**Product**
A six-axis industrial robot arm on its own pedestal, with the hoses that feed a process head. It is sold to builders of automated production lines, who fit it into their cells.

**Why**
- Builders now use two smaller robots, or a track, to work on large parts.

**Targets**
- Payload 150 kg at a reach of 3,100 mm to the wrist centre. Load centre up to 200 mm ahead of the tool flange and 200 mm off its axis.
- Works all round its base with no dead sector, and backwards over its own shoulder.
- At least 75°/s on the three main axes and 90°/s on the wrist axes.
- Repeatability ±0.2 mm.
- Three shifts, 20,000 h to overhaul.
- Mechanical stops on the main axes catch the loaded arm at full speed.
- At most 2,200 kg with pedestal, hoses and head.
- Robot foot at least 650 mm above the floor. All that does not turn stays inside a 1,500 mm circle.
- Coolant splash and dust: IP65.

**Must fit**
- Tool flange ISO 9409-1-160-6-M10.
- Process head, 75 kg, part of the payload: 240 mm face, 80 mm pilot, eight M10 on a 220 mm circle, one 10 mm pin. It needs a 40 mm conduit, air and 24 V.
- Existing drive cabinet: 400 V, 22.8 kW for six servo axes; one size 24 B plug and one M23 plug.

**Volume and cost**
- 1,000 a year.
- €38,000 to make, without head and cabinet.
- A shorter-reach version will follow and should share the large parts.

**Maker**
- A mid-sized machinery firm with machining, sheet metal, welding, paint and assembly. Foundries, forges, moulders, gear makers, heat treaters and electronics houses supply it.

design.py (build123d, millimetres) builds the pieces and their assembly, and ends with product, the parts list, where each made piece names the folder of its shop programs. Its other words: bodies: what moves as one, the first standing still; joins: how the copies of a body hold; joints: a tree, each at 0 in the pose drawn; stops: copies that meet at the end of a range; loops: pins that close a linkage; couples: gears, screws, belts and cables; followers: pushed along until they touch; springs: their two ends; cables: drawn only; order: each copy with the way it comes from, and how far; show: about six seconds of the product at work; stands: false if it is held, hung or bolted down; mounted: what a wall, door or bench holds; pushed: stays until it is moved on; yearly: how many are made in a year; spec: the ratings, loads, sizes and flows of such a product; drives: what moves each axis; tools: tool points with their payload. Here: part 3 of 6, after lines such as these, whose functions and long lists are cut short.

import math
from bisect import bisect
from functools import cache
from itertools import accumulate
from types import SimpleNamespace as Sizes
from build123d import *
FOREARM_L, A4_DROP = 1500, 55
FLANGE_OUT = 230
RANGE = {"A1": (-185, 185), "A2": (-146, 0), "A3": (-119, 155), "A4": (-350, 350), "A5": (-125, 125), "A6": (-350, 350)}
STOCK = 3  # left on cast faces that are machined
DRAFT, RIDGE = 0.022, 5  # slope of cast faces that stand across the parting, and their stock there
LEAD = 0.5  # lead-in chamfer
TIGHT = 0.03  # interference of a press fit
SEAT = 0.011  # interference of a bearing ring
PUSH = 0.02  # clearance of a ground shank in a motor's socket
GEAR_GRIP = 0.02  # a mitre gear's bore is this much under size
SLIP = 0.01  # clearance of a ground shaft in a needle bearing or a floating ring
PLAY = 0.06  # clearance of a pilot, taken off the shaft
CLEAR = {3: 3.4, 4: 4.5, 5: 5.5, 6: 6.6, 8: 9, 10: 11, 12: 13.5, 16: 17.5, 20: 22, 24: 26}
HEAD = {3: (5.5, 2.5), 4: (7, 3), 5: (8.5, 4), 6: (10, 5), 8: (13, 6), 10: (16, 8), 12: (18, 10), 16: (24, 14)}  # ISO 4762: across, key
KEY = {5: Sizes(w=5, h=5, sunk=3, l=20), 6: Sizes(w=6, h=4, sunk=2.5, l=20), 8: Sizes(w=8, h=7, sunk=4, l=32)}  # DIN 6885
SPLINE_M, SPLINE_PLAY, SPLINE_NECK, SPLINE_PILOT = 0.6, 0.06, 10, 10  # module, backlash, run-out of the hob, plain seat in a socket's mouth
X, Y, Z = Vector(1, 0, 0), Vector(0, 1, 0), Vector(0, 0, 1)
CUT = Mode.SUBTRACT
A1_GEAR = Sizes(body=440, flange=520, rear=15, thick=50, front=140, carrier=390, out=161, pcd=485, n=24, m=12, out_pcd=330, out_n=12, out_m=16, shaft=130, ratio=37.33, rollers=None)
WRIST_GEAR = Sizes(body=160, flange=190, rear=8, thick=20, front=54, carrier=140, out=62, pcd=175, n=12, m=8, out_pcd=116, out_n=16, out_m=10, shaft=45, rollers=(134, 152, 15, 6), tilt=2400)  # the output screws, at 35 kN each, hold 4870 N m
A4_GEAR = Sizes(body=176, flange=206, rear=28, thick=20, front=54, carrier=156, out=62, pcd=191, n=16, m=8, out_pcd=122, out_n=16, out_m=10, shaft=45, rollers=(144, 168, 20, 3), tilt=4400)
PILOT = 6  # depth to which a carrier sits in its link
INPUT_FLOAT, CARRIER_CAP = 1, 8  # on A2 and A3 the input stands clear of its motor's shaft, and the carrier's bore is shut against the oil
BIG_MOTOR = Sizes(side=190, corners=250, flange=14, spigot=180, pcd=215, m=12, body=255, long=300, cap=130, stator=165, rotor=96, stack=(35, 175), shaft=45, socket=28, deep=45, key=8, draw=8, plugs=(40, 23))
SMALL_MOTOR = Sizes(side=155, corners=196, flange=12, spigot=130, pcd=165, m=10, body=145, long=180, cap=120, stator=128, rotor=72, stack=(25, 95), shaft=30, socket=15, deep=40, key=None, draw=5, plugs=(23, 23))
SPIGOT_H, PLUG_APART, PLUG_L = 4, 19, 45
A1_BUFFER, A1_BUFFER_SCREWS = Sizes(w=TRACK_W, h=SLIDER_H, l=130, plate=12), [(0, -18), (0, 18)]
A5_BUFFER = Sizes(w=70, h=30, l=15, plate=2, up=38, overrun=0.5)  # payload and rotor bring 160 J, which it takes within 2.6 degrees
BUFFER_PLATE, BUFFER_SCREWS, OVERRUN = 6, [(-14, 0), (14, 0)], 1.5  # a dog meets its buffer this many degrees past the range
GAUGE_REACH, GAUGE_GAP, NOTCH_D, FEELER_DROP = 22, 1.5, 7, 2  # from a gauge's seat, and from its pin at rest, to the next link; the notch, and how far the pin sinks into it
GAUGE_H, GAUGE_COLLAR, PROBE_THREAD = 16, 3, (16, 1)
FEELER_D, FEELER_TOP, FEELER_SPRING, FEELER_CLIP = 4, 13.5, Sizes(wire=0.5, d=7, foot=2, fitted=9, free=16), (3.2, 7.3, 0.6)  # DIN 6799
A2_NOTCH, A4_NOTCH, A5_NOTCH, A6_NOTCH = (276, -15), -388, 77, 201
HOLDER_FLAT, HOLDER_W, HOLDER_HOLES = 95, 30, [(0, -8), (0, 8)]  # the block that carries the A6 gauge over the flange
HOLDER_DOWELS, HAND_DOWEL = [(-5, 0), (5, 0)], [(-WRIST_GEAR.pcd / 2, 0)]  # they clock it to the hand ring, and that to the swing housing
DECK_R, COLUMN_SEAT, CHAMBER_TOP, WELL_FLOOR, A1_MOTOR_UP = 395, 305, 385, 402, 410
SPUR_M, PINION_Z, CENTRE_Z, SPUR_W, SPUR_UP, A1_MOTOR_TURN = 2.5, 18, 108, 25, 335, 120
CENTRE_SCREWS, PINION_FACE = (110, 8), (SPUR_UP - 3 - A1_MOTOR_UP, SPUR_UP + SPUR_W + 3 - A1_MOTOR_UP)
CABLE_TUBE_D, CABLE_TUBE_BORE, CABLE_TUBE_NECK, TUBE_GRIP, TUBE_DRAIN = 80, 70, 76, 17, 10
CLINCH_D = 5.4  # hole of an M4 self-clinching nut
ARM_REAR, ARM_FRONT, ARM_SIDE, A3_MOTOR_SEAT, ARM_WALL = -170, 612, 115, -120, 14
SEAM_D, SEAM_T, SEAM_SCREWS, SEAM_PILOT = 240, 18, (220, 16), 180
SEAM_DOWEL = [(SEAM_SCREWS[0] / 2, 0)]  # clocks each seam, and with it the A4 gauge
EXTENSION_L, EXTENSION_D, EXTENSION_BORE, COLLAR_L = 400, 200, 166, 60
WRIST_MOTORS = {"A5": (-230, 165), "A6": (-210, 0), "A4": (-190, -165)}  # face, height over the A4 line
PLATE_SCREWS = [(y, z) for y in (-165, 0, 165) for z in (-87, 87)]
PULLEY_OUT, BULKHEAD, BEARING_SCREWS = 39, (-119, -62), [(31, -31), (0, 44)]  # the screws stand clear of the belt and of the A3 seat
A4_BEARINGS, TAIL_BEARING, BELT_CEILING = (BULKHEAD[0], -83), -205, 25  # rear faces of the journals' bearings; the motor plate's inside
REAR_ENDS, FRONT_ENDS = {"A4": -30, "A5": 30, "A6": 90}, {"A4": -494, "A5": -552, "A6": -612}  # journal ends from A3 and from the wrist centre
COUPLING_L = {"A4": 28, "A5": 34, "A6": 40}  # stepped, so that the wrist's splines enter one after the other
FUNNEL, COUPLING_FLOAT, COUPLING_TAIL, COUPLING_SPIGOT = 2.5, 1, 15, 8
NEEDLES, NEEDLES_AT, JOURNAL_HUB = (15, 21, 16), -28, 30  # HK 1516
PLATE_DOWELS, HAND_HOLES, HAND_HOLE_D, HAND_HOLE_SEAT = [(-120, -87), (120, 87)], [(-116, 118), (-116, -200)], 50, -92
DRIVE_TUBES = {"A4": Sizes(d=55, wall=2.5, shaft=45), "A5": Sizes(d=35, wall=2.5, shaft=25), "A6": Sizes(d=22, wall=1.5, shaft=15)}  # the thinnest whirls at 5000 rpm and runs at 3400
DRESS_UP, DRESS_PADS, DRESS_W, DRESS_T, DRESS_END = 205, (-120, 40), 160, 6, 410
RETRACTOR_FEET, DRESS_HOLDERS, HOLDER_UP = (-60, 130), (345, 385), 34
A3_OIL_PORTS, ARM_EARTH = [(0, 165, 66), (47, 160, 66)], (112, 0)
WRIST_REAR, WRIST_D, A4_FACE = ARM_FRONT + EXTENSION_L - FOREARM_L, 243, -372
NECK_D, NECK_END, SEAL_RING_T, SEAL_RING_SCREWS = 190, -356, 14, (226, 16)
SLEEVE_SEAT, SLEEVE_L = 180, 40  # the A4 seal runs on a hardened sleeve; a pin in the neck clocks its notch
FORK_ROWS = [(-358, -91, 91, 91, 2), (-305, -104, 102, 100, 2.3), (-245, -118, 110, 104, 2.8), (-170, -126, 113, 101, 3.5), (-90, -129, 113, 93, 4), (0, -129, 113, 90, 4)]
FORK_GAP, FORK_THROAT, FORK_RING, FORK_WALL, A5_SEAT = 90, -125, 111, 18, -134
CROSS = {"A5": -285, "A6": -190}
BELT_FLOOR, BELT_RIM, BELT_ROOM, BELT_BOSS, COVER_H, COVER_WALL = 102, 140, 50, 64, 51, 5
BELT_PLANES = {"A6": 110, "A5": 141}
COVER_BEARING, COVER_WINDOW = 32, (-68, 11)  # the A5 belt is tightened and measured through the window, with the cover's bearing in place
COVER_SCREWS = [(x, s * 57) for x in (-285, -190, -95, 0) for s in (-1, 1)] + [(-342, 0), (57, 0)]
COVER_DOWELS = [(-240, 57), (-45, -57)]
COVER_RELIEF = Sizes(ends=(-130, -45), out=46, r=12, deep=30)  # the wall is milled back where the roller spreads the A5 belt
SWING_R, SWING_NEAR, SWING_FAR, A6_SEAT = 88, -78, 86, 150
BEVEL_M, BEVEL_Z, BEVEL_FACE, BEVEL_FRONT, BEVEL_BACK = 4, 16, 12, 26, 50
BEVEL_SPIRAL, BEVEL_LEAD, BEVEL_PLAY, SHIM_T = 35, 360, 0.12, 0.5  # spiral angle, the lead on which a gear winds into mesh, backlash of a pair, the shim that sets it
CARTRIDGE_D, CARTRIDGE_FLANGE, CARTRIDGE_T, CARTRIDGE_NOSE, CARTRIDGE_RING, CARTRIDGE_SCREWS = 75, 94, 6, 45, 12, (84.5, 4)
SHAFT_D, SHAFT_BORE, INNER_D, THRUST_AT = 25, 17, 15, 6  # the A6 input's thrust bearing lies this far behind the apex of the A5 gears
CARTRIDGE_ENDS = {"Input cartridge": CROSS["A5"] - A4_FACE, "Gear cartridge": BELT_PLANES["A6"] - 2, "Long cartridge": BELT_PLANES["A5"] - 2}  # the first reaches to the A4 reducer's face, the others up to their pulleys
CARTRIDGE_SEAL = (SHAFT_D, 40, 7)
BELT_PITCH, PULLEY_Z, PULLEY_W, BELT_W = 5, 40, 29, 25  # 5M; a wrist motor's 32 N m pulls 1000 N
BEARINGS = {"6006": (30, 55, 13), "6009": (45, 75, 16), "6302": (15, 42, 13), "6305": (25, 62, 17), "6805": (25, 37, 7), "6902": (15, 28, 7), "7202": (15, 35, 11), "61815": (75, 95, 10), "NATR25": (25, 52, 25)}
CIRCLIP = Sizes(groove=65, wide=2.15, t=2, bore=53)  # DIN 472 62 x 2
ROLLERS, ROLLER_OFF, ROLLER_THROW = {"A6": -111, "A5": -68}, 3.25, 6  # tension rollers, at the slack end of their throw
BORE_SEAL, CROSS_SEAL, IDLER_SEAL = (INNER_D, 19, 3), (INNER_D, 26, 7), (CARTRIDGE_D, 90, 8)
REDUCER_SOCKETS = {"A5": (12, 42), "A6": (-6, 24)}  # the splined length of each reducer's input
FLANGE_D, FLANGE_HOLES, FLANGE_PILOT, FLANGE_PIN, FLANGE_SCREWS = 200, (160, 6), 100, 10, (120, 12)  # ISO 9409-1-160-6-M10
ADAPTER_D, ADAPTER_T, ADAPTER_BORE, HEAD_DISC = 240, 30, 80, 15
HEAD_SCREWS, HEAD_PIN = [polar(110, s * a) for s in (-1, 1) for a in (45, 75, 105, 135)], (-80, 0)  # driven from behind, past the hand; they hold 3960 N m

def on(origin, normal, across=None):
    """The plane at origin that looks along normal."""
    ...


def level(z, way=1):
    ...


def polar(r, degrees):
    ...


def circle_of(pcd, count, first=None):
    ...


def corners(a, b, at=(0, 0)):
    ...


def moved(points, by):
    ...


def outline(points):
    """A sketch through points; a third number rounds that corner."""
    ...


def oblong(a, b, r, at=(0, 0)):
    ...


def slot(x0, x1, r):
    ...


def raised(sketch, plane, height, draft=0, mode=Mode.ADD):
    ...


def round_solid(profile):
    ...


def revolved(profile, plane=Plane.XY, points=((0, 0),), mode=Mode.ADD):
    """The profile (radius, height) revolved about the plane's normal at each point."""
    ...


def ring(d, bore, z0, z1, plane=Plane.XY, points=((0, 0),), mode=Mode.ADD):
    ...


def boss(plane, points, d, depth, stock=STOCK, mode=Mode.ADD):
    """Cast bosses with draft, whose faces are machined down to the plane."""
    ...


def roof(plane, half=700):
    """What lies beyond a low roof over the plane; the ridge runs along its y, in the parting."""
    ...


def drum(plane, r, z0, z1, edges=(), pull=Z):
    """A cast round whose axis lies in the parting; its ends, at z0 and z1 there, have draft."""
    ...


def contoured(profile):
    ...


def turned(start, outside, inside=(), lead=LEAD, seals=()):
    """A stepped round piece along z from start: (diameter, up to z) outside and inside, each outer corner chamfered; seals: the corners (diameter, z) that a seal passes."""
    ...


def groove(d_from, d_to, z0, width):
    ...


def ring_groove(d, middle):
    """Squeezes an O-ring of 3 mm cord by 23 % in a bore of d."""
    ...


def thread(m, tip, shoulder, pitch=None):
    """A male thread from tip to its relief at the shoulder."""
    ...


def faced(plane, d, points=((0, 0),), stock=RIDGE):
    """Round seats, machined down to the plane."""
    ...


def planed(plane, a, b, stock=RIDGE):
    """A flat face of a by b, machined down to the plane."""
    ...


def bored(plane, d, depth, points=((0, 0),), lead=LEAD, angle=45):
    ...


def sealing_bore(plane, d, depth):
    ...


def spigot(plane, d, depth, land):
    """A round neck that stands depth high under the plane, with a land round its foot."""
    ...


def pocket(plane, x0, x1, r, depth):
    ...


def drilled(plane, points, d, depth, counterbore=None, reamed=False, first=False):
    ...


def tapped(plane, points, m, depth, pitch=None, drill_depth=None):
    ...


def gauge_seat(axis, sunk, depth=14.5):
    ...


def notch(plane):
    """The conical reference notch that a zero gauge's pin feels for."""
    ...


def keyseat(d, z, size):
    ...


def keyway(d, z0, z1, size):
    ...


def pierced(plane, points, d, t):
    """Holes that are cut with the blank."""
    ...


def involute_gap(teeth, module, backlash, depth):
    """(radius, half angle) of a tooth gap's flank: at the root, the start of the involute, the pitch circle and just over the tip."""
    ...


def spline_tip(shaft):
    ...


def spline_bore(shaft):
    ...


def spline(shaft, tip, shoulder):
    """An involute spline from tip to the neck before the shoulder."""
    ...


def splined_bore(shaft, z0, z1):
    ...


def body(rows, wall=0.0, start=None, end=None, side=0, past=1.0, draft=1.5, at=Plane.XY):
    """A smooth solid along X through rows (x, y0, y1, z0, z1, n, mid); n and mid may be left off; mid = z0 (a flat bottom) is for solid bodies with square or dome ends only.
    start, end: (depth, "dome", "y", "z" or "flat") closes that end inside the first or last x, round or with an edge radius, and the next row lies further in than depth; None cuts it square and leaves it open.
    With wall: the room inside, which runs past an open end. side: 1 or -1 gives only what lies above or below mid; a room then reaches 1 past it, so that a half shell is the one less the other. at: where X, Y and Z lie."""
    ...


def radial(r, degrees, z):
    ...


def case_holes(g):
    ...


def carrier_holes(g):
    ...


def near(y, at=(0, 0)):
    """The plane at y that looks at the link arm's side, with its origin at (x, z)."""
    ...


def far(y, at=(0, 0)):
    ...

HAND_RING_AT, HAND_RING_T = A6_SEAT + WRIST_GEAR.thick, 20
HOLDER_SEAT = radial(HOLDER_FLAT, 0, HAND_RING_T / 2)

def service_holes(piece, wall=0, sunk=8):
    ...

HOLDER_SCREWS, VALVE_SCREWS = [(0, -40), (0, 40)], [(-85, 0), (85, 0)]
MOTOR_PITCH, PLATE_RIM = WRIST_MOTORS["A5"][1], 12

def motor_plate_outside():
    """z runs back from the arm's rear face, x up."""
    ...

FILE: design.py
@cache
def motor_plate_cores():
    with BuildPart() as room:
        for way, height in ((1, BELT_CEILING + STOCK), (-1, 25)):  # room of the upper belt
            raised(slot(0, MOTOR_PITCH, 48), level(-STOCK, way), height, 4)
        for axis, r in (("A5", 40), ("A6", BEARINGS["6006"][1] / 2 - 2)):
            face, up = WRIST_MOTORS[axis]
            revolved([(0, 0), (r, 0), (r - 2, ARM_REAR - face + 20), (0, ARM_REAR - face + 20)], points=[(up, 0)])
    return [room.part, Pos(-MOTOR_PITCH, 0) * round_solid([(0, -28), (38, -28), (39, -STOCK), (38, 40), (0, 40)])]


def make_motor_plate():
    with BuildPart() as plate:
        add(motor_plate_outside())
        add(motor_plate_cores(), mode=CUT)
        planed(level(0, -1), 520, 212)
        for face, up in WRIST_MOTORS.values():
            seat = on((up, 0, ARM_REAR - face), Z)
            planed(seat, MOTOR_PITCH - 1, 160)
            bored(seat, SMALL_MOTOR.spigot + (2 if up else 0), SPIGOT_H + 1)  # the outer motors slide to tighten their belts
            tapped(seat, circle_of(SMALL_MOTOR.pcd, 4), 10, 24)
        bored(level(BELT_CEILING, -1), BEARINGS["6006"][1], ARM_REAR - TAIL_BEARING - BELT_CEILING + 1, lead=1)
        drilled(level(PLATE_RIM + 2), PLATE_SCREWS, CLEAR[8], PLATE_RIM + 2.2, (15, 2))
        drilled(level(0, -1), [(x, -y) for x, y in PLATE_DOWELS], 6, 9, reamed=True)
    return plate.part

@cache
def extension_outside():
    with BuildPart() as tube:
        r, pilot, big, collar = EXTENSION_D / 2, SEAM_PILOT / 2 + STOCK, SEAM_D / 2 + STOCK, EXTENSION_L - COLLAR_L
        drum(Plane.XY, pilot, -PILOT - RIDGE, EXTENSION_L + PILOT + RIDGE, pull=Y)
        drum(Plane.XY, big, -RIDGE, SEAM_T + RIDGE, pull=Y)
        drum(Plane.XY, big, collar - RIDGE, EXTENSION_L + RIDGE, pull=Y)
        ring(2 * r, 0, SEAM_T, collar)
    return tube.part


@cache
def extension_cores():
    return [round_solid([(0, -90), (EXTENSION_BORE / 2, -70), (EXTENSION_BORE / 2, 30), (EXTENSION_BORE / 2 + 5, 90), (EXTENSION_BORE / 2 + 5, EXTENSION_L - 60), (EXTENSION_BORE / 2, EXTENSION_L - 20),
                         (EXTENSION_BORE / 2, EXTENSION_L + 70), (0, EXTENSION_L + 90)])]


def make_extension():
    with BuildPart() as tube:
        add(extension_outside())
        add(extension_cores(), mode=CUT)
        pilot, big, root = (SEAM_PILOT - PLAY) / 2, SEAM_D / 2, EXTENSION_D / 2 + 0.5
        for end, thick in ((level(0, -1), SEAM_T), (level(EXTENSION_L), COLLAR_L)):  # turned flanges
            revolved([(0, PILOT), (pilot - LEAD, PILOT), (pilot, PILOT - LEAD), (pilot, 0), (big - 1, 0), (big, -1), (big, -thick), (root, -thick), (root, -thick - 6), (big + 9, -thick - 6), (big + 9, 20), (0, 20)], end, mode=CUT)
            drilled(end, circle_of(*SEAM_SCREWS), CLEAR[10], thick + 1)
            drilled(end, SEAM_DOWEL, 8, 12, reamed=True)
    return tube.part


def tube_length(axis):
    return FOREARM_L + FRONT_ENDS[axis] - REAR_ENDS[axis] - 2 * COUPLING_TAIL


def coupling(axis):
    """A splined sleeve with a funnel mouth, for each end of a drive tube; the journal ends at z = 0."""
    tube = DRIVE_TUBES[axis]
    out, pilot, mouth, bore, relief = tube.d / 2, tube.d / 2 - tube.wall - 0.15, tube.shaft / 2 + FUNNEL, spline_bore(tube.shaft) / 2, tube.shaft / 2 + 0.5
    start, end = COUPLING_FLOAT - FUNNEL - COUPLING_L[axis], COUPLING_TAIL + COUPLING_SPIGOT
    with BuildPart() as sleeve:
        contoured([(out - 0.3, start), (out, start + 0.3), (out, COUPLING_TAIL), (pilot, COUPLING_TAIL), (pilot, end - LEAD), (pilot - LEAD, end),
                   (relief + 0.3, end), (relief, end - 0.3), (relief, relief - bore), (bore, 0), (bore, start + mouth - bore), (mouth, start)])
        splined_bore(tube.shaft, start, end)
    return sleeve.part


def make_a4_coupling():
    return coupling("A4")


def make_a5_coupling():
    return coupling("A5")


def make_a6_coupling():
    return coupling("A6")


def drive_tube(axis):
    size = DRIVE_TUBES[axis]
    with BuildPart() as tube:
        ring(size.d, size.d - 2 * size.wall, 0, tube_length(axis))
    return tube.part


def make_a4_drive_tube():
    return drive_tube("A4")


def make_a5_drive_tube():
    return drive_tube("A5")


def make_a6_drive_tube():
    return drive_tube("A6")


REAR_PULLEYS = {axis: WRIST_MOTORS[axis][0] + PULLEY_OUT for axis in ("A4", "A5")}
SLIDE = 0.1  # a journal is this much under size where a bearing only passes over it


def make_a4_journal():
    with BuildPart() as journal:
        d, start, end = DRIVE_TUBES["A4"].shaft, REAR_PULLEYS["A4"], REAR_ENDS["A4"]
        (_, seat, wide), shoulder = BEARINGS["6805"], end - COUPLING_L["A4"]
        turned(start, [(d, start + PULLEY_W), (d + 7, BULKHEAD[0]), (d + SEAT, BULKHEAD[1] - 4), (d - SLIDE, shoulder), (spline_tip(d), end)], [(seat - 4, end - wide), (seat - SEAT, end)])
        keyseat(d, start + PULLEY_W / 2, 6)
        spline(d, end, shoulder)
    return journal.part


def make_a4_spacer():
    with BuildPart() as spacer:
        d = DRIVE_TUBES["A4"].shaft
        turned(A4_BEARINGS[0] + BEARINGS["6009"][2], [(d + 8, A4_BEARINGS[1])], [(d + SLIDE, A4_BEARINGS[1])])
    return spacer.part


def make_a5_journal():
    """Its pulley runs between two bearings: the front one locates it, and the rear one floats in the motor plate."""
    with BuildPart() as journal:
        start, hub, seat, end = TAIL_BEARING, REAR_PULLEYS["A5"], REAR_ENDS["A4"], REAR_ENDS["A5"]
        shoulder = end - COUPLING_L["A5"]
        turned(start, [(JOURNAL_HUB + SEAT, hub + PULLEY_W), (JOURNAL_HUB + 4, REAR_PULLEYS["A4"] - 4), (SHAFT_D + 3, seat - BEARINGS["6805"][2]), (SHAFT_D + SEAT, seat + 1),
                       (SHAFT_D - SLIDE, shoulder), (spline_tip(SHAFT_D), end)], [(SHAFT_BORE, end)])
        drilled(level(start, -1), [(0, 0)], NEEDLES[1] + 0.5, NEEDLES_AT - 1 - start)
        drilled(level(start, -1), [(0, 0)], NEEDLES[1], NEEDLES_AT + NEEDLES[2] + 1 - start, reamed=True)
        keyseat(JOURNAL_HUB, hub + PULLEY_W / 2, 6)
        spline(SHAFT_D, end, shoulder)
    return journal.part


def make_a6_journal():
    """It runs in its motor's socket and in one needle bearing."""
    with BuildPart() as journal:
        face, end = WRIST_MOTORS["A6"][0], REAR_ENDS["A6"]
        start, shoulder = face - SMALL_MOTOR.deep, end - COUPLING_L["A6"]
        turned(start, [(spline_tip(INNER_D), face - SPLINE_PILOT), (INNER_D - SLIP, shoulder), (spline_tip(INNER_D), end)])
        spline(INNER_D, start, face - SPLINE_PILOT)
        spline(INNER_D, end, shoulder)
    return journal.part


def make_pulley_stub():
    with BuildPart() as stub:
        turned(1 - SMALL_MOTOR.deep, [(spline_tip(SMALL_MOTOR.socket), -SPLINE_PILOT), (SMALL_MOTOR.socket - PUSH, 0), (SHAFT_D + 4, PULLEY_OUT), (SHAFT_D, PULLEY_OUT + PULLEY_W)], [(CLEAR[SMALL_MOTOR.draw], PULLEY_OUT + PULLEY_W)])
        spline(SMALL_MOTOR.socket, 1 - SMALL_MOTOR.deep, -SPLINE_PILOT)
        keyseat(SHAFT_D, PULLEY_OUT + PULLEY_W / 2, 6)
    return stub.part


RETRACTOR_SCREWS = [(x, s * 63) for x in RETRACTOR_FEET for s in (-1, 1)]


def make_dress_plate():
    with BuildPart() as plate:
        raised(outline([(DRESS_PADS[0] - 30, -DRESS_W / 2, 10), (170, -DRESS_W / 2, 10), (DRESS_END, -52, 10), (DRESS_END, 52, 10), (170, DRESS_W / 2, 10), (DRESS_PADS[0] - 30, DRESS_W / 2, 10)]), Plane.XY, DRESS_T)
        pierced(level(DRESS_T), [(x, 0) for x in DRESS_PADS], CLEAR[10], DRESS_T)
        pierced(level(DRESS_T), [(x, -z) for x, _, z in A3_OIL_PORTS], 12, DRESS_T)  # for the oil plugs' key
        tapped(level(DRESS_T), RETRACTOR_SCREWS + moved(HOLDER_SCREWS, (DRESS_HOLDERS[0], 0)), 6, DRESS_T + 3)
    return plate.part


# ================================================================ wrist
A4_SEAT = A4_FACE - A4_GEAR.out
SLEEVE_PIN = on((NECK_END - 3, 0, SLEEVE_SEAT / 2), Z)


def make_wrist_housing():
    """z is the A4 line, from the wrist centre."""
    with BuildPart() as housing:
        turned(WRIST_REAR, [(WRIST_D, A4_FACE)], [(SEAM_PILOT, WRIST_REAR + 30), (A4_GEAR.body, A4_SEAT), (A4_GEAR.flange + 2, A4_FACE)], lead=1)
        tapped(level(WRIST_REAR, -1), circle_of(*SEAM_SCREWS), 10, 23)
        tapped(level(A4_SEAT), case_holes(A4_GEAR), 8, 18)
        tapped(level(A4_FACE), circle_of(*SEAL_RING_SCREWS), 6, 14)
        drilled(level(WRIST_REAR, -1), SEAM_DOWEL, 8, 12, reamed=True)
        gauge_seat("A4", 5, 17)
    return housing.part


def make_seal_ring():
    with BuildPart() as seal_ring:
        turned(-4, [(A4_GEAR.flange + 2 - PLAY, 0), (WRIST_D - 5, SEAL_RING_T)], [(NECK_D + 4, 2), (NECK_D + 20, SEAL_RING_T)])
        drilled(level(SEAL_RING_T), circle_of(*SEAL_RING_SCREWS), CLEAR[6], SEAL_RING_T + 1)
    return seal_ring.part


def make_seal_sleeve():
    with BuildPart() as sleeve:
        turned(NECK_END - SLEEVE_L, [(NECK_D, NECK_END)], [(SLEEVE_SEAT - 3 * TIGHT, NECK_END)], lead=1, seals=[(NECK_D, NECK_END - SLEEVE_L)])
        pocket(level(NECK_END), SLEEVE_SEAT / 2 - 3, NECK_D / 2 + 3, 2 + SLIP, 5.5)
        notch(radial(NECK_D / 2, 0, A4_NOTCH))
    return sleeve.part


FORK_PAD = near(A5_SEAT + 2, (-135, 0))  # fixing point for a hose holder
FORK_SHAPE = [(x, y0, y1, -h, h, n, 0) for x, y0, y1, h, n in FORK_ROWS]


@cache
def fork_outside():
    with BuildPart() as fork:
        add(body(FORK_SHAPE, draft=2))
        drum(on((0, 0, 0), X), SLEEVE_SEAT / 2 + STOCK, A4_FACE - PILOT + 1 - RIDGE, NECK_END + 2)
        drum(on((0, 0, 0), X), NECK_D / 2 + 1, NECK_END - RIDGE, NECK_END + 8)
        drum(near(0), FORK_RING, 60, RIDGE - A5_SEAT, (2, 12))
        drum(far(0), SWING_R, 60, 119, (2, 12))
        raised(slot(CROSS["A5"], 0, BELT_BOSS), far(62), BELT_RIM + 10 - 62)
        add(roof(on((0, BELT_RIM + RIDGE, 0), Y, Z)), mode=CUT)
        revolved([(0, RIDGE), (17, 2), (20, -12), (0, -12)], FORK_PAD)
        throat = [level(z) * oblong(400 + 2 * THROAT_SLOPE * abs(z) + 4 * max(abs(z) - THROAT_LIP, 0), 2 * FORK_GAP + 0.05 * abs(z), 14, (FORK_THROAT + 200, 0)) for z in (-130, -THROAT_LIP, 0, THROAT_LIP, 130)]
        loft(throat, ruled=True, mode=CUT)
    return fork.part


NOSE_SEAT, THROAT_SLOPE, THROAT_LIP = -167, 1, 93  # the throat and its eased lips clear flange and adapter while the buffer is crushed
A5_BUFFERS = [on((FORK_THROAT - THROAT_SLOPE * A5_BUFFER.up, 0, A5_BUFFER.up * s), (1, 0, THROAT_SLOPE * s), Y) for s in (1, -1)]
A5_LANDS = [Plane(Rot(0, s * (RANGE["A5"][1] + A5_BUFFER.overrun), 0) * seat.offset(A5_BUFFER.l).location) for s, seat in zip((1, -1), A5_BUFFERS)]  # where the swing housing meets them


@cache
def fork_cores():
    with BuildPart() as room:
        r = CARTRIDGE_D / 2 - STOCK
        add(body([(-341, *FORK_SHAPE[0][1:]), *FORK_SHAPE[1:-1]], FORK_WALL, draft=2))
        raised(outline([(NOSE_SEAT, -16), (NOSE_SEAT, 16), (NOSE_SEAT - 114 * THROAT_SLOPE, 130), (0, 130), (0, -130), (NOSE_SEAT - 114 * THROAT_SLOPE, -130)]), far(-140), 280, mode=CUT)  # wall of the throat
        raised(oblong(300, 2 * BELT_BOSS + 8, 0, (-250, 0)), far(BELT_FLOOR - 22), 50, mode=CUT)  # floor of the belt room
        ring(CARTRIDGE_FLANGE + 4, 0, 56, BELT_FLOOR, far(0), [(x, 0) for x in CROSS.values()], CUT)
        ring(CARTRIDGE_FLANGE + 4, 0, -345, -332, on((0, 0, 0), X), mode=CUT)
        revolved([(0, -440), (r, -432), (r, -330), (0, -330)], on((0, 0, 0), X))
        ring(2 * r, 0, 19, BELT_FLOOR + 10, far(0), [(x, 0) for x in CROSS.values()])
        raised(slot(CROSS["A5"], 0, BELT_ROOM - STOCK), far(BELT_FLOOR + STOCK), 75)
        add(roof(on((0, BELT_RIM + 35, 0), Y, Z)), mode=CUT)
        revolved([(0, -BELT_FLOOR - 10), (r, -BELT_FLOOR - 10), (r, 45), (WRIST_GEAR.body / 2 - STOCK, 70), (WRIST_GEAR.body / 2 - STOCK, 170), (0, 190)], near(0))
    return [room.part]


def make_fork():
    with BuildPart() as fork:
        add(fork_outside())
        add(fork_cores(), mode=CUT)
        root = on((A4_FACE - PILOT + 1, 0, 0), -X)
        seat = root.offset(1 - PILOT)
        faced(root, NECK_D + 12)
        spigot(root, SLEEVE_SEAT, NECK_END - A4_FACE + PILOT - 1, 24)
        bored(root, A4_GEAR.carrier, PILOT - 1)
        bored(seat, CARTRIDGE_FLANGE + 1, CARTRIDGE_T)
        sealing_bore(seat.offset(-CARTRIDGE_T), CARTRIDGE_D, 40)
        nose, deep = on((NOSE_SEAT, 0, 0), -X), 1 + BEARINGS["6902"][2] + SHIM_T
        bored(nose, BEARINGS["6902"][1], deep, lead=0)
        bored(nose.offset(-deep), 22, 2, lead=0)
        drilled(SLEEVE_PIN, [(0, 0)], 4, 7, reamed=True)
        tapped(seat, carrier_holes(A4_GEAR), 10, 22)
        eye = near(A5_SEAT)
        faced(eye, 2 * FORK_RING + 4)
        bored(eye, WRIST_GEAR.flange + 1, WRIST_GEAR.thick)
        bored(eye.offset(-WRIST_GEAR.thick), WRIST_GEAR.body, 26)
        tapped(eye.offset(-WRIST_GEAR.thick), case_holes(WRIST_GEAR), 8, 27)
        planed(far(BELT_RIM, (CROSS["A5"] / 2, 0)), -CROSS["A5"] + 2 * BELT_BOSS + 6, 2 * BELT_BOSS + 6)
        pocket(far(BELT_RIM), CROSS["A5"], 0, BELT_ROOM, BELT_RIM - BELT_FLOOR)
        for x in (*CROSS.values(), 0):
            sealing_bore(far(BELT_FLOOR, (x, 0)), CARTRIDGE_D, 80 if x else 14)
            tapped(far(BELT_FLOOR, (x, 0)), circle_of(*CARTRIDGE_SCREWS, 0), 5, 14)
        tapped(far(BELT_FLOOR), [(x, ROLLER_OFF + ROLLER_THROW) for x in ROLLERS.values()], 6, 14)
        tapped(far(BELT_RIM), COVER_SCREWS, 6, 14)
        drilled(far(BELT_RIM), COVER_DOWELS, 6, 10, reamed=True)
        for throat in A5_BUFFERS:
            tapped(throat, BUFFER_SCREWS, 5, 11.5)
        faced(FORK_PAD, 24, stock=8)
        tapped(FORK_PAD, [(0, 0)], 10, 23)
        gauge_seat("A5", 12)
        service_holes("Fork", 36)
    return fork.part


COVER_RIM, HUB_L = 8, BELT_W - 1


@cache
def belt_cover_outside():
    with BuildPart() as cover:
        raised(slot(CROSS["A5"], 0, BELT_ROOM + 1), level(0), COVER_H, 4)
        fillet(cover.edges().group_by(Axis.Z)[-1], 9)
        raised(slot(CROSS["A5"], 0, BELT_BOSS), level(-STOCK), COVER_RIM + STOCK + 2, 3)
    return cover.part


@cache
def belt_cover_cores():
    with BuildPart() as room:
        for way, height in ((1, COVER_H - COVER_WALL + STOCK), (-1, 20)):
            raised(slot(CROSS["A5"], 0, BELT_ROOM - 4), level(-STOCK, way), height, 4)
        fillet(room.edges().group_by(Axis.Z)[-1], 3)
        boss(level(COVER_BEARING - 1, -1), [(0, 0)], BEARINGS["6302"][1] + 12, COVER_H - COVER_WALL - COVER_BEARING + 2, 2, CUT)
    return [room.part]


def make_belt_cover():
    with BuildPart() as cover:
        add(belt_cover_outside())
        add(belt_cover_cores(), mode=CUT)
        planed(on((CROSS["A5"] / 2, 0, 0), -Z), -CROSS["A5"] + 2 * BELT_BOSS + 6, 2 * BELT_BOSS + 16)
        _, seat, wide = BEARINGS["6302"]
        faced(level(COVER_BEARING - 1, -1), seat + 18, stock=2)
        bored(level(COVER_BEARING - 1, -1), seat, wide + 1)
        bored(level(COVER_BEARING + wide, -1), seat - 6, 1, lead=0)
        pocket(on((0, COVER_RELIEF.out - COVER_RELIEF.r, 0), -Z), *COVER_RELIEF.ends, COVER_RELIEF.r, COVER_RELIEF.deep)
        bored(level(COVER_H), HAND_HOLE_D, COVER_WALL + 1, [COVER_WINDOW])
        drilled(level(0, -1), [(x, -y) for x, y in COVER_DOWELS], 6, COVER_RIM + 3, reamed=True)
        drilled(level(COVER_RIM + 2), COVER_SCREWS, CLEAR[6], COVER_RIM + 2.5, (11, 2))
    return cover.part


def tension_hub(axis):
    """Turned about its screw by a pin spanner, it moves its roller 12 mm against the belt; the screw then clamps it."""
    with BuildPart() as hub:
        shoulder = roller_height(axis)
        top = level(shoulder + HUB_L)
        turned(0, [(SHAFT_D + 3, shoulder), (SHAFT_D + 2 * SEAT, shoulder + HUB_L)])
        drilled(top, [(0, ROLLER_THROW)], CLEAR[6], shoulder + HUB_L + 1)
        drilled(top, [(0, -7)], 4, 8)
    return hub.part


def roller_height(axis):
    return BELT_PLANES[axis] + (PULLEY_W - BELT_W) / 2 - BELT_FLOOR


def make_a5_tension_hub():
    return tension_hub("A5")


def make_a6_tension_hub():
    return tension_hub("A6")


def make_a5_cover():
    with BuildPart() as cover:
        turned(0, [(200, 14), (124, 20)], [(WRIST_GEAR.body, WRIST_GEAR.rear + 1), (0, 20)], lead=1)
        drilled(level(14), case_holes(WRIST_GEAR), CLEAR[8], 15, (14, 4))
    return cover.part


@cache
def swing_housing_outside():
    with BuildPart() as housing:
        add(body([(0, -70, 74, -80, 80, 3, 0), (50, -74, 80, -90, 90, 2.6, 0), (100, -83, 84, -92, 92, 2.1, 0), (128, -93, 93, -93, 93, 2, 0), (A6_SEAT - 8, -94, 94, -94, 94, 2, 0)], draft=2))
        drum(far(0), SWING_R, SWING_NEAR - RIDGE, SWING_FAR + RIDGE, (10, 16))
        drum(on((0, 0, 0), X), 97, A6_SEAT - 16, A6_SEAT + RIDGE)
        for land in A5_LANDS:
            raised(oblong(A5_BUFFER.w + 2, A5_BUFFER.h + 2, 4), land, 18, -12)
    return housing.part


@cache
def swing_housing_cores():
    with BuildPart() as room:
        r = CARTRIDGE_D / 2 - STOCK
        revolved([(0, -44), (43, -44, 8), (43, 130), (0, 140)], far(0))
        revolved([(0, 20), (r, 20), (r, BELT_FLOOR + STOCK), (54, BELT_FLOOR + STOCK), (72, A6_SEAT - 10), (72, 190), (0, 208)], on((0, 0, 0), X))
    return [room.part]


def make_swing_housing():
    with BuildPart() as housing:
        add(swing_housing_outside())
        add(swing_housing_cores(), mode=CUT)
        side = near(SWING_NEAR)
        faced(side, 2 * SWING_R + 4)
        bored(side, WRIST_GEAR.carrier, PILOT)
        drilled(side.offset(-PILOT), [(0, 0)], 22, 30)
        bored(side.offset(-PILOT), *CROSS_SEAL[1:])
        tapped(side.offset(-PILOT), carrier_holes(WRIST_GEAR), 10, 22)
        faced(far(SWING_FAR), 2 * SWING_R + 4)
        _, seat, wide = BEARINGS["61815"]
        bored(far(SWING_FAR), seat - TIGHT, wide)
        bored(far(SWING_FAR - wide), *IDLER_SEAL[1:], lead=0)
        front, floor = on((A6_SEAT, 0, 0), X), on((BELT_FLOOR, 0, 0), X)
        faced(front, 204)
        bored(front, WRIST_GEAR.body, WRIST_GEAR.rear + 1)
        tapped(front, case_holes(WRIST_GEAR), 8, 15)
        drilled(front, HAND_DOWEL, 6, 11, reamed=True)
        faced(floor, CARTRIDGE_FLANGE + 6)
        sealing_bore(floor, CARTRIDGE_D, 82)
        tapped(floor, circle_of(*CARTRIDGE_SCREWS, 0), 5, 14)
        notch(far(SWING_FAR, (A5_NOTCH, 0)))
        service_holes("Swing housing", 48)
    return housing.part


BEVEL_CONE = BEVEL_M * BEVEL_Z / math.sqrt(2)  # from the apex to the heel, and the pitch radius of the equivalent spur gear
BEVEL_TOE = 1 - BEVEL_FACE / BEVEL_CONE


def on_cone(height, across=0.0, share=1.0):
    """The point at that height over the pitch cone on the heel, drawn toward the apex to share."""
    return Vector((BEVEL_CONE + height) / math.sqrt(2), across, (BEVEL_CONE - height) / math.sqrt(2)) * share


def bevel_gap(share, hand):
    """A tooth gap at that share of the way from the apex to the heel: flank, round root, flank."""
    twist = hand * math.sqrt(2) * math.tan(math.radians(BEVEL_SPIRAL))

    def point(height, across):
        lag = twist * math.log(math.hypot(BEVEL_CONE, height, across) / BEVEL_CONE) * on_cone(height).X
        return on_cone(height, across + lag, share).rotate(Axis.Z, math.degrees(twist * math.log(share)))
    flank = [(r * math.cos(a) - BEVEL_CONE, r * math.sin(a)) for r, a in involute_gap(BEVEL_Z * math.sqrt(2), BEVEL_M, BEVEL_PLAY / 2, 1.3)[1:]]
    left, right = ([point(h, s * w) for h, w in flank] for s in (1, -1))
    return Wire([Edge.make_three_point_arc(*left[::-1]), Edge.make_three_point_arc(left[0], point(-1.28 * BEVEL_M, 0), right[0]), Edge.make_three_point_arc(*right), Edge.make_line(right[2], left[2])])


def mitre_gear(bore, key, hand):
    """The apex of the pitch cone is the origin."""
    with BuildPart() as gear:
        heel, tip, toe = (on_cone(h * BEVEL_M, 0, s) for h, s in ((-2.5, 1), (1, 1), (1, BEVEL_TOE)))
        r, back = (bore - GEAR_GRIP) / 2, BEVEL_BACK - SHIM_T
        revolved([(r + LEAD, toe.Z), (toe.X, toe.Z), (tip.X, tip.Z), (tip.X, tip.Z + 1), (heel.X + 1, heel.Z), (19, heel.Z), (19, back - 3), (16, back), (r + LEAD, back), (r, back - LEAD), (r, toe.Z + LEAD)])
        gap = Solid.make_loft([bevel_gap(0.55 + 0.11 * k, hand) for k in range(6)])
        add([Rot(0, 0, 360 * (k + 0.25) / BEVEL_Z) * gap for k in range(BEVEL_Z)], mode=CUT)
        keyway(bore, toe.Z, back, key)
    return gear.part


def last_bearing(sleeve):
    return BEVEL_BACK if sleeve == "Input cartridge" else CARTRIDGE_ENDS[sleeve] - CARTRIDGE_SEAL[2] - 1 - BEARINGS["6305"][2]


def flange_top(sleeve):
    return min(CARTRIDGE_ENDS[sleeve], BELT_FLOOR + CARTRIDGE_T)


def seal_track(sleeve):
    """The length of a gear shaft that is hardened for the seal of its cartridge."""
    return CARTRIDGE_ENDS[sleeve] - CARTRIDGE_SEAL[2] - 3, CARTRIDGE_ENDS[sleeve] + 1


def cartridge(name, screws=True):
    """Holds a mitre gear's bearings and seal; z runs from the gear's apex."""
    with BuildPart() as sleeve:
        (_, seat, wide), top, end = BEARINGS["6305"], flange_top(name), CARTRIDGE_ENDS[name]
        neck = [(CARTRIDGE_D - 3, end)] if end > top else []
        turned(CARTRIDGE_NOSE, [(CARTRIDGE_D - 0.02, top - CARTRIDGE_T), (CARTRIDGE_FLANGE, top), *neck], [(seat - SEAT, last_bearing(name) + wide), (CARTRIDGE_SEAL[1], end)])
        groove(seat, CIRCLIP.groove, BEVEL_BACK - CIRCLIP.wide, CIRCLIP.wide)
        ring_groove(CARTRIDGE_D, top - CARTRIDGE_RING)
        if screws:
            drilled(level(top), circle_of(*CARTRIDGE_SCREWS, 0), CLEAR[5], CARTRIDGE_T + 1)
    return sleeve.part


def make_gear_cartridge():
    return cartridge("Gear cartridge")


def make_long_cartridge():
    return cartridge("Long cartridge")


def make_input_cartridge():
    return cartridge("Input cartridge", False)


GEAR_KEY = (BEVEL_FRONT + BEVEL_BACK) / 2


def gear_shaft(steps, bore=(), pulley_at=None, splined=None):
    with BuildPart() as shaft:
        turned(BEVEL_FRONT, [(SHAFT_D + SEAT, BEVEL_BACK + BEARINGS["6305"][2]), *steps], bore, seals=[] if splined else steps[-1:])
        keyseat(SHAFT_D, GEAR_KEY, 6)
        if splined:
            spline(splined, steps[-1][1], steps[-2][1])
        else:
            keyseat(SHAFT_D, pulley_at, 6)
    return shaft.part


def pulley_shaft(axis, sleeve, bore=()):
    end = BELT_PLANES[axis] + PULLEY_W
    return gear_shaft([(31, last_bearing(sleeve)), (SHAFT_D + SEAT, end)], bore, end - PULLEY_W / 2)


def make_idler_shaft():
    return pulley_shaft("A6", "Gear cartridge", [(BORE_SEAL[1], BEVEL_FRONT + BORE_SEAL[2]), (SHAFT_BORE, BELT_PLANES["A6"] + PULLEY_W)])


def make_short_gear_shaft():
    return pulley_shaft("A6", "Gear cartridge")


def make_long_gear_shaft():
    return pulley_shaft("A5", "Long cartridge")


def make_a6_gear_shaft():
    return gear_shaft([(31, last_bearing("Gear cartridge")), (SHAFT_D + SEAT, A6_SEAT - SPLINE_NECK - 6), (INNER_D, A6_SEAT - SPLINE_NECK), (spline_tip(INNER_D), A6_SEAT + REDUCER_SOCKETS["A6"][1] - 2)], splined=INNER_D)


def make_a5_input_sleeve():
    end = CROSS["A5"] - FRONT_ENDS["A5"]
    return gear_shaft([(31, 71), (SHAFT_D + SEAT, CROSS["A5"] - FRONT_ENDS["A4"] + 2), (SHAFT_D - SLIDE, end - COUPLING_L["A5"]), (spline_tip(SHAFT_D), end)], [(SHAFT_BORE, end - BORE_SEAL[2]), (BORE_SEAL[1], end)], splined=SHAFT_D)


def make_a6_input_shaft():
    """It is ground to f7 where it runs in the oil of the A5 sleeve's bush."""
    with BuildPart() as shaft:
        end = CROSS["A6"] - FRONT_ENDS["A6"]
        turned(CROSS["A6"] - NOSE_SEAT - 8, [(INNER_D + SEAT, CROSS["A6"] - CROSS["A5"] + THRUST_AT + BEARINGS["7202"][2]), (INNER_D - 3 * SLIP, end - COUPLING_L["A6"]), (spline_tip(INNER_D), end)])
        keyseat(INNER_D, GEAR_KEY, 5)
        spline(INNER_D, end, end - COUPLING_L["A6"])
    return shaft.part


def make_a5_cross_shaft():
    with BuildPart() as shaft:
        tip, shoulder = (A5_SEAT + z + 0.3 for z in REDUCER_SOCKETS["A5"])
        turned(tip, [(spline_tip(INNER_D), shoulder), (INNER_D + SEAT, BELT_RIM + COVER_BEARING + BEARINGS["6302"][2])])
        keyseat(INNER_D, BELT_PLANES["A5"] + PULLEY_W / 2, 5)
        spline(INNER_D, tip, shoulder)
    return shaft.part


def make_thrust_sleeve():
    """It turns with the A6 input gear, and leads its thrust to the inner ring of the angular contact bearing."""
    with BuildPart() as sleeve:
        end = CROSS["A6"] - CROSS["A5"] + THRUST_AT
        turned(BEVEL_BACK, [(21, end)], [(INNER_D + 0.1, end)])
    return sleeve.part


def make_thrust_cup():
    """It sits in the toe of the A5 input gear and holds that bearing: 660 N at the peak of A6, against a rating of 8.8 kN."""
    with BuildPart() as cup:
        (_, seat, wide), toe, end = BEARINGS["7202"], on_cone(BEVEL_M, 0, BEVEL_TOE).Z, BEVEL_FRONT - 0.2
        turned(THRUST_AT, [(seat + 5, toe), (SHAFT_D + SEAT, end)], [(seat, THRUST_AT + wide), (seat - 5, THRUST_AT + wide + 1.5), (INNER_D + 3, end)])
    return cup.part


def make_hand_ring():
    with BuildPart() as hand_ring:
        turned(0, [(194, HAND_RING_T)], [(WRIST_GEAR.body, HAND_RING_T)])
        drilled(level(HAND_RING_T), HAND_DOWEL, 6, HAND_RING_T + 2, reamed=True)
        drilled(level(HAND_RING_T), case_holes(WRIST_GEAR), CLEAR[8], HAND_RING_T + 1, (13.5, 8))
        pocket(on(HOLDER_SEAT.offset(2).origin, X), -20, 20, 11, 2)
        tapped(HOLDER_SEAT, HOLDER_HOLES, 6, 12, drill_depth=17)
        drilled(HOLDER_SEAT, HOLDER_DOWELS, 4, 7, reamed=True)
    return hand_ring.part


FLANGE_PIN_AT = [polar(FLANGE_HOLES[0] / 2, 0)]


def make_tool_flange():
    with BuildPart() as flange:
        seat = A6_SEAT + WRIST_GEAR.out
        turned(seat - 20, [(FLANGE_D, FLANGE_OUT)], [(WRIST_GEAR.body + 4, seat - PILOT), (WRIST_GEAR.carrier, seat), (0, FLANGE_OUT - 8), (FLANGE_PILOT, FLANGE_OUT)])
        drilled(level(FLANGE_OUT), circle_of(*FLANGE_SCREWS), CLEAR[8], 19, (14, 9))
        tapped(level(FLANGE_OUT), circle_of(*FLANGE_HOLES), 10, 15)
        drilled(level(FLANGE_OUT), FLANGE_PIN_AT, FLANGE_PIN, 12, reamed=True)
        notch(radial(FLANGE_D / 2, 0, A6_NOTCH))
    return flange.part


def make_tool_adapter():
    with BuildPart() as adapter:
        turned(-PILOT, [(FLANGE_PILOT - PLAY, 0), (ADAPTER_D, ADAPTER_T)], [(ADAPTER_BORE, ADAPTER_T)])
        drilled(level(ADAPTER_T), circle_of(*FLANGE_HOLES), CLEAR[10], ADAPTER_T + 1, (18, 12))
        drilled(level(ADAPTER_T), FLANGE_PIN_AT, FLANGE_PIN, ADAPTER_T + 2, reamed=True)
        drilled(level(ADAPTER_T), [HEAD_PIN], FLANGE_PIN, 15, reamed=True)
        drilled(level(ADAPTER_T), HEAD_SCREWS, CLEAR[10], ADAPTER_T + 1)
    return adapter.part


def make_zero_gauge():
    """The mastering probe screws on in place of the cap, and pushes the feeler pin against the next link."""
    with BuildPart() as gauge:
        turned(-10, [(10, 0), (21, GAUGE_COLLAR), (PROBE_THREAD[0], GAUGE_H)])
        thread(10, -10, 0)
        thread(PROBE_THREAD[0], GAUGE_H, GAUGE_COLLAR, PROBE_THREAD[1])
        drilled(level(GAUGE_H), [(0, 0)], FEELER_D + 0.03, GAUGE_H + 11, (8, GAUGE_H - FEELER_SPRING.foot), reamed=True)
        pocket(level(GAUGE_H), -10, 10, 1.5, 2)
    return gauge.part


FEELER_CLIPS = (FEELER_SPRING.foot + FEELER_SPRING.fitted, -10 - FEELER_CLIP[2])


def make_feeler_pin():
    with BuildPart() as pin:
        r, tip = FEELER_D / 2, GAUGE_GAP - GAUGE_REACH
        contoured([(0.5, tip), (r, tip + r - 0.5), (r, FEELER_TOP - 0.3), (r - 0.3, FEELER_TOP), (0, FEELER_TOP), (0, tip)])
        for z in FEELER_CLIPS:
            groove(FEELER_D, FEELER_CLIP[0], z - 0.05, 0.7)
    return pin.part

def make_feeler_spring():
    with BuildPart() as spring:
        ring(FEELER_SPRING.d, FEELER_SPRING.d - 2 * FEELER_SPRING.wire, 0, FEELER_SPRING.fitted)
    return spring.part


def make_gauge_holder():
    with BuildPart() as holder:
        raised(oblong(44, HOLDER_W, 0, (13, 0)), Plane.XY, HOLDER_W)
        pocket(on((28, 0, 0), -Z, Y), -HOLDER_W / 2, HOLDER_W / 2, 18, FLANGE_D / 2 + 2 - HOLDER_FLAT)
        drilled(level(HOLDER_W), HOLDER_HOLES, CLEAR[6], HOLDER_W + 0.5, (11, 10))
        drilled(level(0, -1), HOLDER_DOWELS, 4, 6, reamed=True)
        gauge_seat("A6", 3)
    return holder.part


# ================================================================ bought parts
def socket_screw(m, length):
    across, key = HEAD[m]
    with BuildPart() as screw:
        revolved([(0, -length), (m / 2 - 0.4, -length), (m / 2, 0.4 - length), (m / 2, 0), (across / 2, 0), (across / 2, 0.9 * m), (0.44 * across, m), (0, m)])
        raised(outline(circle_of(key / math.cos(math.pi / 6), 6)), level(m, -1), 0.55 * m, mode=CUT)
    return screw.part


def hexagon_part(m, flats, height, length=0):
    """A nut, or with a length a bolt."""
    with BuildPart() as part:
        raised(outline(circle_of(flats / math.cos(math.pi / 6), 6, 0)), Plane.XY, height)
        ring(m, 0, -length, height, mode=Mode.ADD if length else CUT)
    return part.part


def stud(m, z0, z1):
    with BuildPart() as part:
        turned(z0, [(m, z1)])
    return part.part


def make_set_screw():
    with BuildPart() as screw:
        turned(-6, [(5, 0)])
        raised(outline(circle_of(2.9, 6)), level(0, -1), 2.3, mode=CUT)
    return screw.part


def make_clinch_nut():
    with BuildPart() as nut:
        turned(-0.9, [(CLINCH_D, 0), (7.9, 2)], [(4, 2)], lead=0)
    return nut.part


def plain_ring(bore, d, width):
    with BuildPart() as part:
        ring(d, bore, 0, width)
    return part.part


def dowel(d, length):
    with BuildPart() as pin:
        turned(0, [(d, length)], lead=d / 10)
    return pin.part


def lip_seal(bore, d, width):
    with BuildPart() as seal:
        a, b, t = bore / 2, d / 2 + TIGHT, min(width / 6, (d - bore) / 12, 1)
        revolved([(a + t, width), (b, width), (b, 0), (b - 1.5 * t, 0), (b - 1.5 * t, width - 2 * t), (a + 2.5 * t, width - 2 * t), (a + 2 * t, t), (a, t), (a, 2.5 * t)])
    return seal.part


def o_ring(seat):
    with BuildPart() as part:
        Torus(seat / 2 - 1.15, 1.5)
    return part.part


def make_circlip():
    with BuildPart() as clip:
        ring(CIRCLIP.groove, CIRCLIP.bore, 0, CIRCLIP.t)
        raised(oblong(16, 16, 0, (CIRCLIP.bore / 2 + 2, 0)), Plane.XY, CIRCLIP.t, mode=CUT)
    return clip.part


def parallel_key(size):
    key = KEY[size]
    with BuildPart() as part:
        raised(slot((key.w - key.l) / 2, (key.l - key.w) / 2, key.w / 2), Plane.XY, key.h)
        chamfer(part.faces().sort_by(Axis.Z)[0].edges() + part.faces().sort_by(Axis.Z)[-1].edges(), 0.3)
    return part.part


def make_oil_plug():
    with BuildPart() as plug:
        turned(-12, [(16, 0), (21, 3)])
        raised(outline(circle_of(9.2, 6)), level(3, -1), 7.5, mode=CUT)
    return plug.part


TAPER_D, TAPER_PITCH, TAPER_L, TAPER_S, TAPER_SOCKET = 16, 1.5, 10, 8, 5  # DIN 906
TAPER_PROUD = TAPER_L / 2 - TAPER_PITCH  # one turn past where it binds in a parallel thread


def make_taper_plug():
    with BuildPart() as plug:
        with Locations((0, 0, -TAPER_L / 2)):  # the thread tapers 1:16
            Cone(TAPER_D / 2 - TAPER_L / 64, TAPER_D / 2 + TAPER_L / 64, TAPER_L)
        chamfer(plug.edges().group_by(Axis.Z)[0] + plug.edges().group_by(Axis.Z)[-1], 0.6 * TAPER_PITCH)
        with BuildSketch():
            RegularPolygon(TAPER_S / 2, 6, major_radius=False)
        extrude(amount=-TAPER_SOCKET, mode=Mode.SUBTRACT)
    return plug.part


def make_filling_valve():
    with BuildPart() as valve:
        turned(-12, [(16, 0), (22, 3), (12, 8)], [(2, 8)])
    return valve.part


def buffer_block(size):
    with BuildPart() as buffer:
        raised(oblong(size.w, size.h, 5), Plane.XY, size.l)
        chamfer(buffer.edges().group_by(Axis.Z)[-1], 3)
        drilled(level(size.l), BUFFER_SCREWS, CLEAR[8], size.l + 1, (14, size.l - BUFFER_PLATE))
    return buffer.part


def make_a1_buffer():
    with BuildPart() as buffer:
        raised(oblong(A1_BUFFER.w, A1_BUFFER.h, 5), Plane.XY, A1_BUFFER.l)
        ring(8, 0, 0, A1_BUFFER.plate, points=A1_BUFFER_SCREWS, mode=CUT)
    return buffer.part


def make_feeler_clip():
    with BuildPart() as clip:
        bore, d, t = FEELER_CLIP
        ring(d, bore, 0, t)
        raised(oblong(d, 2.7, 0, (d / 2, 0)), Plane.XY, t, mode=CUT)
    return clip.part


def make_gauge_cap():
    with BuildPart() as cap:
        turned(GAUGE_COLLAR, [(21, GAUGE_H + 5)], [(PROBE_THREAD[0], GAUGE_H + 2), (0, GAUGE_H + 5)])
        pocket(level(GAUGE_H + 5), -12, 12, 1, 1.5)
    return cap.part


def make_sword_pin():
    with BuildPart() as pin:
        turned(0, [(20 + TIGHT, 20), (20 - SLIP, 40)], lead=2)
        for s in (-1, 1):
            raised(outline([(s * 2, -11), (s * 7, 0), (s * 2, 11), (s * 12, 11), (s * 12, -11)]), level(20), 20, mode=CUT)
    return pin.part


def make_wrist_buffer():
    with BuildPart() as buffer:
        raised(oblong(A5_BUFFER.w, A5_BUFFER.h, 3), Plane.XY, A5_BUFFER.l)
        drilled(level(A5_BUFFER.l), BUFFER_SCREWS, CLEAR[5], A5_BUFFER.l + 1, (10, A5_BUFFER.l - A5_BUFFER.plate))
    return buffer.part


def motor_sockets(m):
    return [on((m.cap / 2 + 2, s * PLUG_APART, (m.body + m.long) / 2), X) for s in (-1, 1)]


def motor_bearing_places(m):
    return m.stack[0] - 24, m.stack[1] + 14


def motor_bearing(m):
    return round_solid(corners(12, 10, (m.shaft / 2 + 6.025, 5)))


def motor_case(m):
    with BuildPart() as case:
        raised(oblong(m.side, m.side, 4), Plane.XY, m.flange)
        raised(oblong(m.side - 8, m.side - 8, 12), level(m.flange), m.body - m.flange)
        raised(oblong(m.side, m.side, 14), level(m.stack[1]), m.body - m.stack[1])
        ring(m.corners, 0, 0, m.long, mode=Mode.INTERSECT)
        for k in range(4):  # flutes over the screws
            raised(Rot(0, 0, 45 + 90 * k) * slot(m.pcd / 2, m.pcd, m.m + 1), level(m.flange), m.body, mode=CUT)
        ring(CLEAR[m.m] + 1, 0, 0, m.flange, points=circle_of(m.pcd, 4), mode=CUT)
        raised(oblong(m.cap, m.cap, 26), level(m.body), m.long - m.body)
        chamfer(case.edges().group_by(Axis.Z)[-1], 4)
        ring(m.spigot - PLAY, 0, -SPIGOT_H, 0)
        for socket, d in zip(motor_sockets(m), m.plugs):
            ring(d, 0, -6, 14, socket)
        ring(m.shaft + 0.05, 0, -SPIGOT_H, m.body + 6, mode=CUT)
        ring(m.stator, 0, m.stack[0] - 13, m.stack[1] + 13, mode=CUT)
        ring(0.8 * m.stator, 0, m.stack[1] + 25, m.body - 5, mode=CUT)
        ring(70, 0, m.body + 5, m.long - 5, mode=CUT)
        add([Pos(0, 0, z) * motor_bearing(m) for z in motor_bearing_places(m)], mode=CUT)
    return case.part


def motor_stator(m):
    with BuildPart() as stator:
        a, b, r, out = *m.stack, m.rotor / 2 + 1, m.stator / 2
        revolved([(r, a), (r + 3, a), (r + 3, a - 12, 5), (out - 6, a - 12, 5), (out - 6, a), (out, a), (out, b), (out - 6, b), (out - 6, b + 12, 5), (r + 3, b + 12, 5), (r + 3, b), (r, b)])
    return stator.part


def motor_rotor(m):
    with BuildPart() as rotor:
        a, b = m.stack
        socket = [(m.socket, m.deep)] if m.key else [(m.socket, SPLINE_PILOT + 1), (spline_bore(m.socket), m.deep)]
        turned(0, [(m.shaft, a - 12.9), (m.shaft + 8, a), (m.rotor, b), (m.shaft + 8, b + 12.9), (m.shaft, m.body + 25)], [*socket, (0, m.body + 25)])
        if m.key:
            keyway(m.socket, 0, m.deep, m.key)
        else:
            splined_bore(m.socket, 0, m.deep)
        ring(m.draw, 0, m.deep, m.deep + 3 * m.draw, mode=CUT)  # DIN 332 centre hole, for the draw screw
    return rotor.part


def motor_brake(m):
    return plain_ring(m.shaft + 1, 0.8 * m.stator, m.body - m.stack[1] - 30)


def motor_resolver(m):
    return plain_ring(m.shaft + 1, 70, 20)


def round_plug(d):  # without its long back shell
    with BuildPart() as plug:
        turned(0, [(d + 4, 18), (d + 1, 34), (19, PLUG_L)], [(d, 14), (0, PLUG_L)])
    return plug.part


def works(g):
    """A reducer's inside: two main bearings, between them two lobed discs on three cranks, and the posts that join the carrier's halves."""
    length = g.front + g.rear
    deep = round((g.body - g.carrier) / 6)
    bore, outside, wide, end = g.rollers or (g.carrier - 2 * deep, g.carrier + 2 * deep, round(length / 5.5), round(length / 10))
    rear, front = end - g.rear, g.front - end - wide
    crank_r = round(0.22 * g.carrier + g.shaft / 4)
    return Sizes(wide=wide, bore=bore, outside=outside, bearings=(rear, front), discs=(rear + wide + 2, front - 2), collar=(front + 2, front + 10),
                 cranks=circle_of(2 * crank_r, 3, 0), spur=2 * crank_r - g.shaft - 0.4, posts=circle_of(0.64 * g.carrier, 3), post=g.carrier / 5)


CRANK_D, ECCENTRIC_D, THROW, LOBES = 30, 44, 2, 39


def main_bearing(g):
    w = works(g)
    with BuildPart() as rings:
        turned(0, [(w.outside, w.wide)], [(w.bore + 0.1, w.wide)])
        for z in (0, w.wide - 2):
            ring(0.65 * w.outside + 0.35 * w.bore, 0.35 * w.outside + 0.65 * w.bore, z, z + 2, mode=CUT)
    return rings.part


def lobed_disc(g):
    """It lies on z = 0, thrown toward +y; the second one is the same, turned over."""
    w = works(g)
    with BuildPart() as disc:
        d, z = g.carrier - 2 * THROW - 1, (1, (w.discs[1] - w.discs[0]) / 2 - 0.1)
        ring(d, g.shaft + 4 * THROW, *z, points=[(0, THROW)])
        ring(d / 22, 0, *z, points=moved(circle_of(d + 4, LOBES), (0, THROW)), mode=CUT)
        ring(ECCENTRIC_D + 0.1, 0, *z, points=moved(w.cranks, (0, THROW)), mode=CUT)
        ring(w.post + 3 * THROW, 0, *z, points=moved(w.posts, (0, THROW)), mode=CUT)
    return disc.part


def reducer_crank(g):
    w = works(g)
    with BuildPart() as crank:
        turned(w.bearings[0], [(w.spur, w.bearings[0] + 10), (CRANK_D, w.discs[1] + 6)])
        ring(ECCENTRIC_D, 0, w.discs[0] + 0.1, sum(w.discs) / 2, points=[(0, -THROW)])
        ring(ECCENTRIC_D, 0, sum(w.discs) / 2, w.discs[1] - 0.1, points=[(0, THROW)])
    return crank.part


def input_collar(g, room=0.0, mode=Mode.ADD):
    ring(g.shaft + 6 + 2 * room, g.shaft - 2, works(g).collar[0] - room, works(g).collar[1] + room, mode=mode)


A1_DRAIN = radial(A1_GEAR.body / 2, 0, 84)  # reached with a base guard off


def reducer_case(g, sealed, dowels=()):
    w = works(g)
    with BuildPart() as case:
        turned(-g.rear, [(g.body - PLAY, 0), (g.flange, g.thick), (g.body - PLAY, g.front)], [(g.carrier + 0.04, g.front)])
        for z in w.bearings:
            ring(w.outside, 0, z, z + w.wide, mode=CUT)
        ring(CLEAR[g.m], 0, 0, g.thick, points=case_holes(g), mode=CUT)
        if dowels:
            ring(6 + PLAY, 0, 0, g.thick, points=dowels, mode=CUT)
        if sealed:
            ring_groove(g.body, -7)
        if g is A1_GEAR:
            ring(16, 0, -30, 1, A1_DRAIN, mode=CUT)
    return case.part


def reducer_carrier(g, bore=None, holes=None, m=None, through=False):
    bore, holes, m = bore or [(g.shaft + 0.1, g.out)], holes or carrier_holes(g), m or g.out_m
    with BuildPart() as carrier:
        w = works(g)
        turned(2 - g.rear, [(g.carrier - PLAY, g.out)], bore)
        input_collar(g, 0.05, CUT)
        for z in w.bearings:
            ring(g.body, w.bore, z - 0.05, z + w.wide + 0.05, mode=CUT)
        if not g.rollers:
            ring(g.body, 0, *w.discs, mode=CUT)
            ring(w.post, 0, *w.discs, points=w.posts)
            ring(w.spur + 4, 0, -g.rear, w.bearings[0] + 10.1, points=w.cranks, mode=CUT)
            ring(CRANK_D + 0.1, 0, -g.rear, w.discs[1] + 6.1, points=w.cranks, mode=CUT)
        if through:
            ring(CLEAR[m], 0, 0, g.out, points=holes, mode=CUT)
            ring(HEAD[m][0] + 1, 0, -g.rear, CARRIER_SEAT, points=holes, mode=CUT)
        else:
            ring(m, 0, g.out - 2.25 * m, g.out, points=holes, mode=CUT)
    return carrier.part


def closed_carrier(g):
    return reducer_carrier(g, [(g.shaft + 0.1, g.out - CARRIER_CAP), (0, g.out)])


CARRIER_SEAT, SLEEVE_TOP = 9, COLUMN_SEAT - SPUR_UP


def make_a1_reducer_input():
    with BuildPart() as sleeve:
        turned(SLEEVE_TOP, [(A1_GEAR.shaft - PLAY, 112)], [(CABLE_TUBE_D + 12, 112)])
        input_collar(A1_GEAR)
        ring(8, 0, SLEEVE_TOP, SLEEVE_TOP + 20, points=circle_of(*CENTRE_SCREWS), mode=CUT)
    return sleeve.part


def input_shaft(g, motor):
    with BuildPart() as shaft:
        shoulder = motor + INPUT_FLOAT
        turned(shoulder - BIG_MOTOR.deep, [(BIG_MOTOR.socket - PUSH, shoulder), (g.shaft, g.out - 12)], seals=[(g.shaft, shoulder)])
        input_collar(g)
        keyseat(BIG_MOTOR.socket, motor - BIG_MOTOR.deep / 2, BIG_MOTOR.key)
    return shaft.part


def make_a4_reducer_input():
    with BuildPart() as sleeve:
        start, (_, seat, wide) = FRONT_ENDS["A4"] - A4_SEAT, BEARINGS["6805"]
        turned(start, [(spline_tip(A4_GEAR.shaft), start + COUPLING_L["A4"]), (A4_GEAR.shaft - SLIDE, -A4_GEAR.rear), (A4_GEAR.shaft, 56)], [(seat - SEAT, start + wide), (seat - 4, 56)])
        input_collar(A4_GEAR)
        spline(A4_GEAR.shaft, start, start + COUPLING_L["A4"])
    return sleeve.part


def wrist_reducer_input(axis):
    with BuildPart() as sleeve:
        turned(-6, [(WRIST_GEAR.shaft, 56)])
        input_collar(WRIST_GEAR)
        ring(spline_bore(INNER_D), 0, *REDUCER_SOCKETS[axis], mode=CUT)
        splined_bore(INNER_D, *REDUCER_SOCKETS[axis])
        if axis == "A5":  # it also carries the end of the cross shaft
            ring(INNER_D + 0.05, 0, REDUCER_SOCKETS[axis][1], 56, mode=CUT)
    return sleeve.part


PULLEY_R = PULLEY_Z * BELT_PITCH / 2 / math.pi
SET_SCREW_LINE = on((0, 0, PULLEY_W / 2), -X)  # through a tooth gap, opposite the key
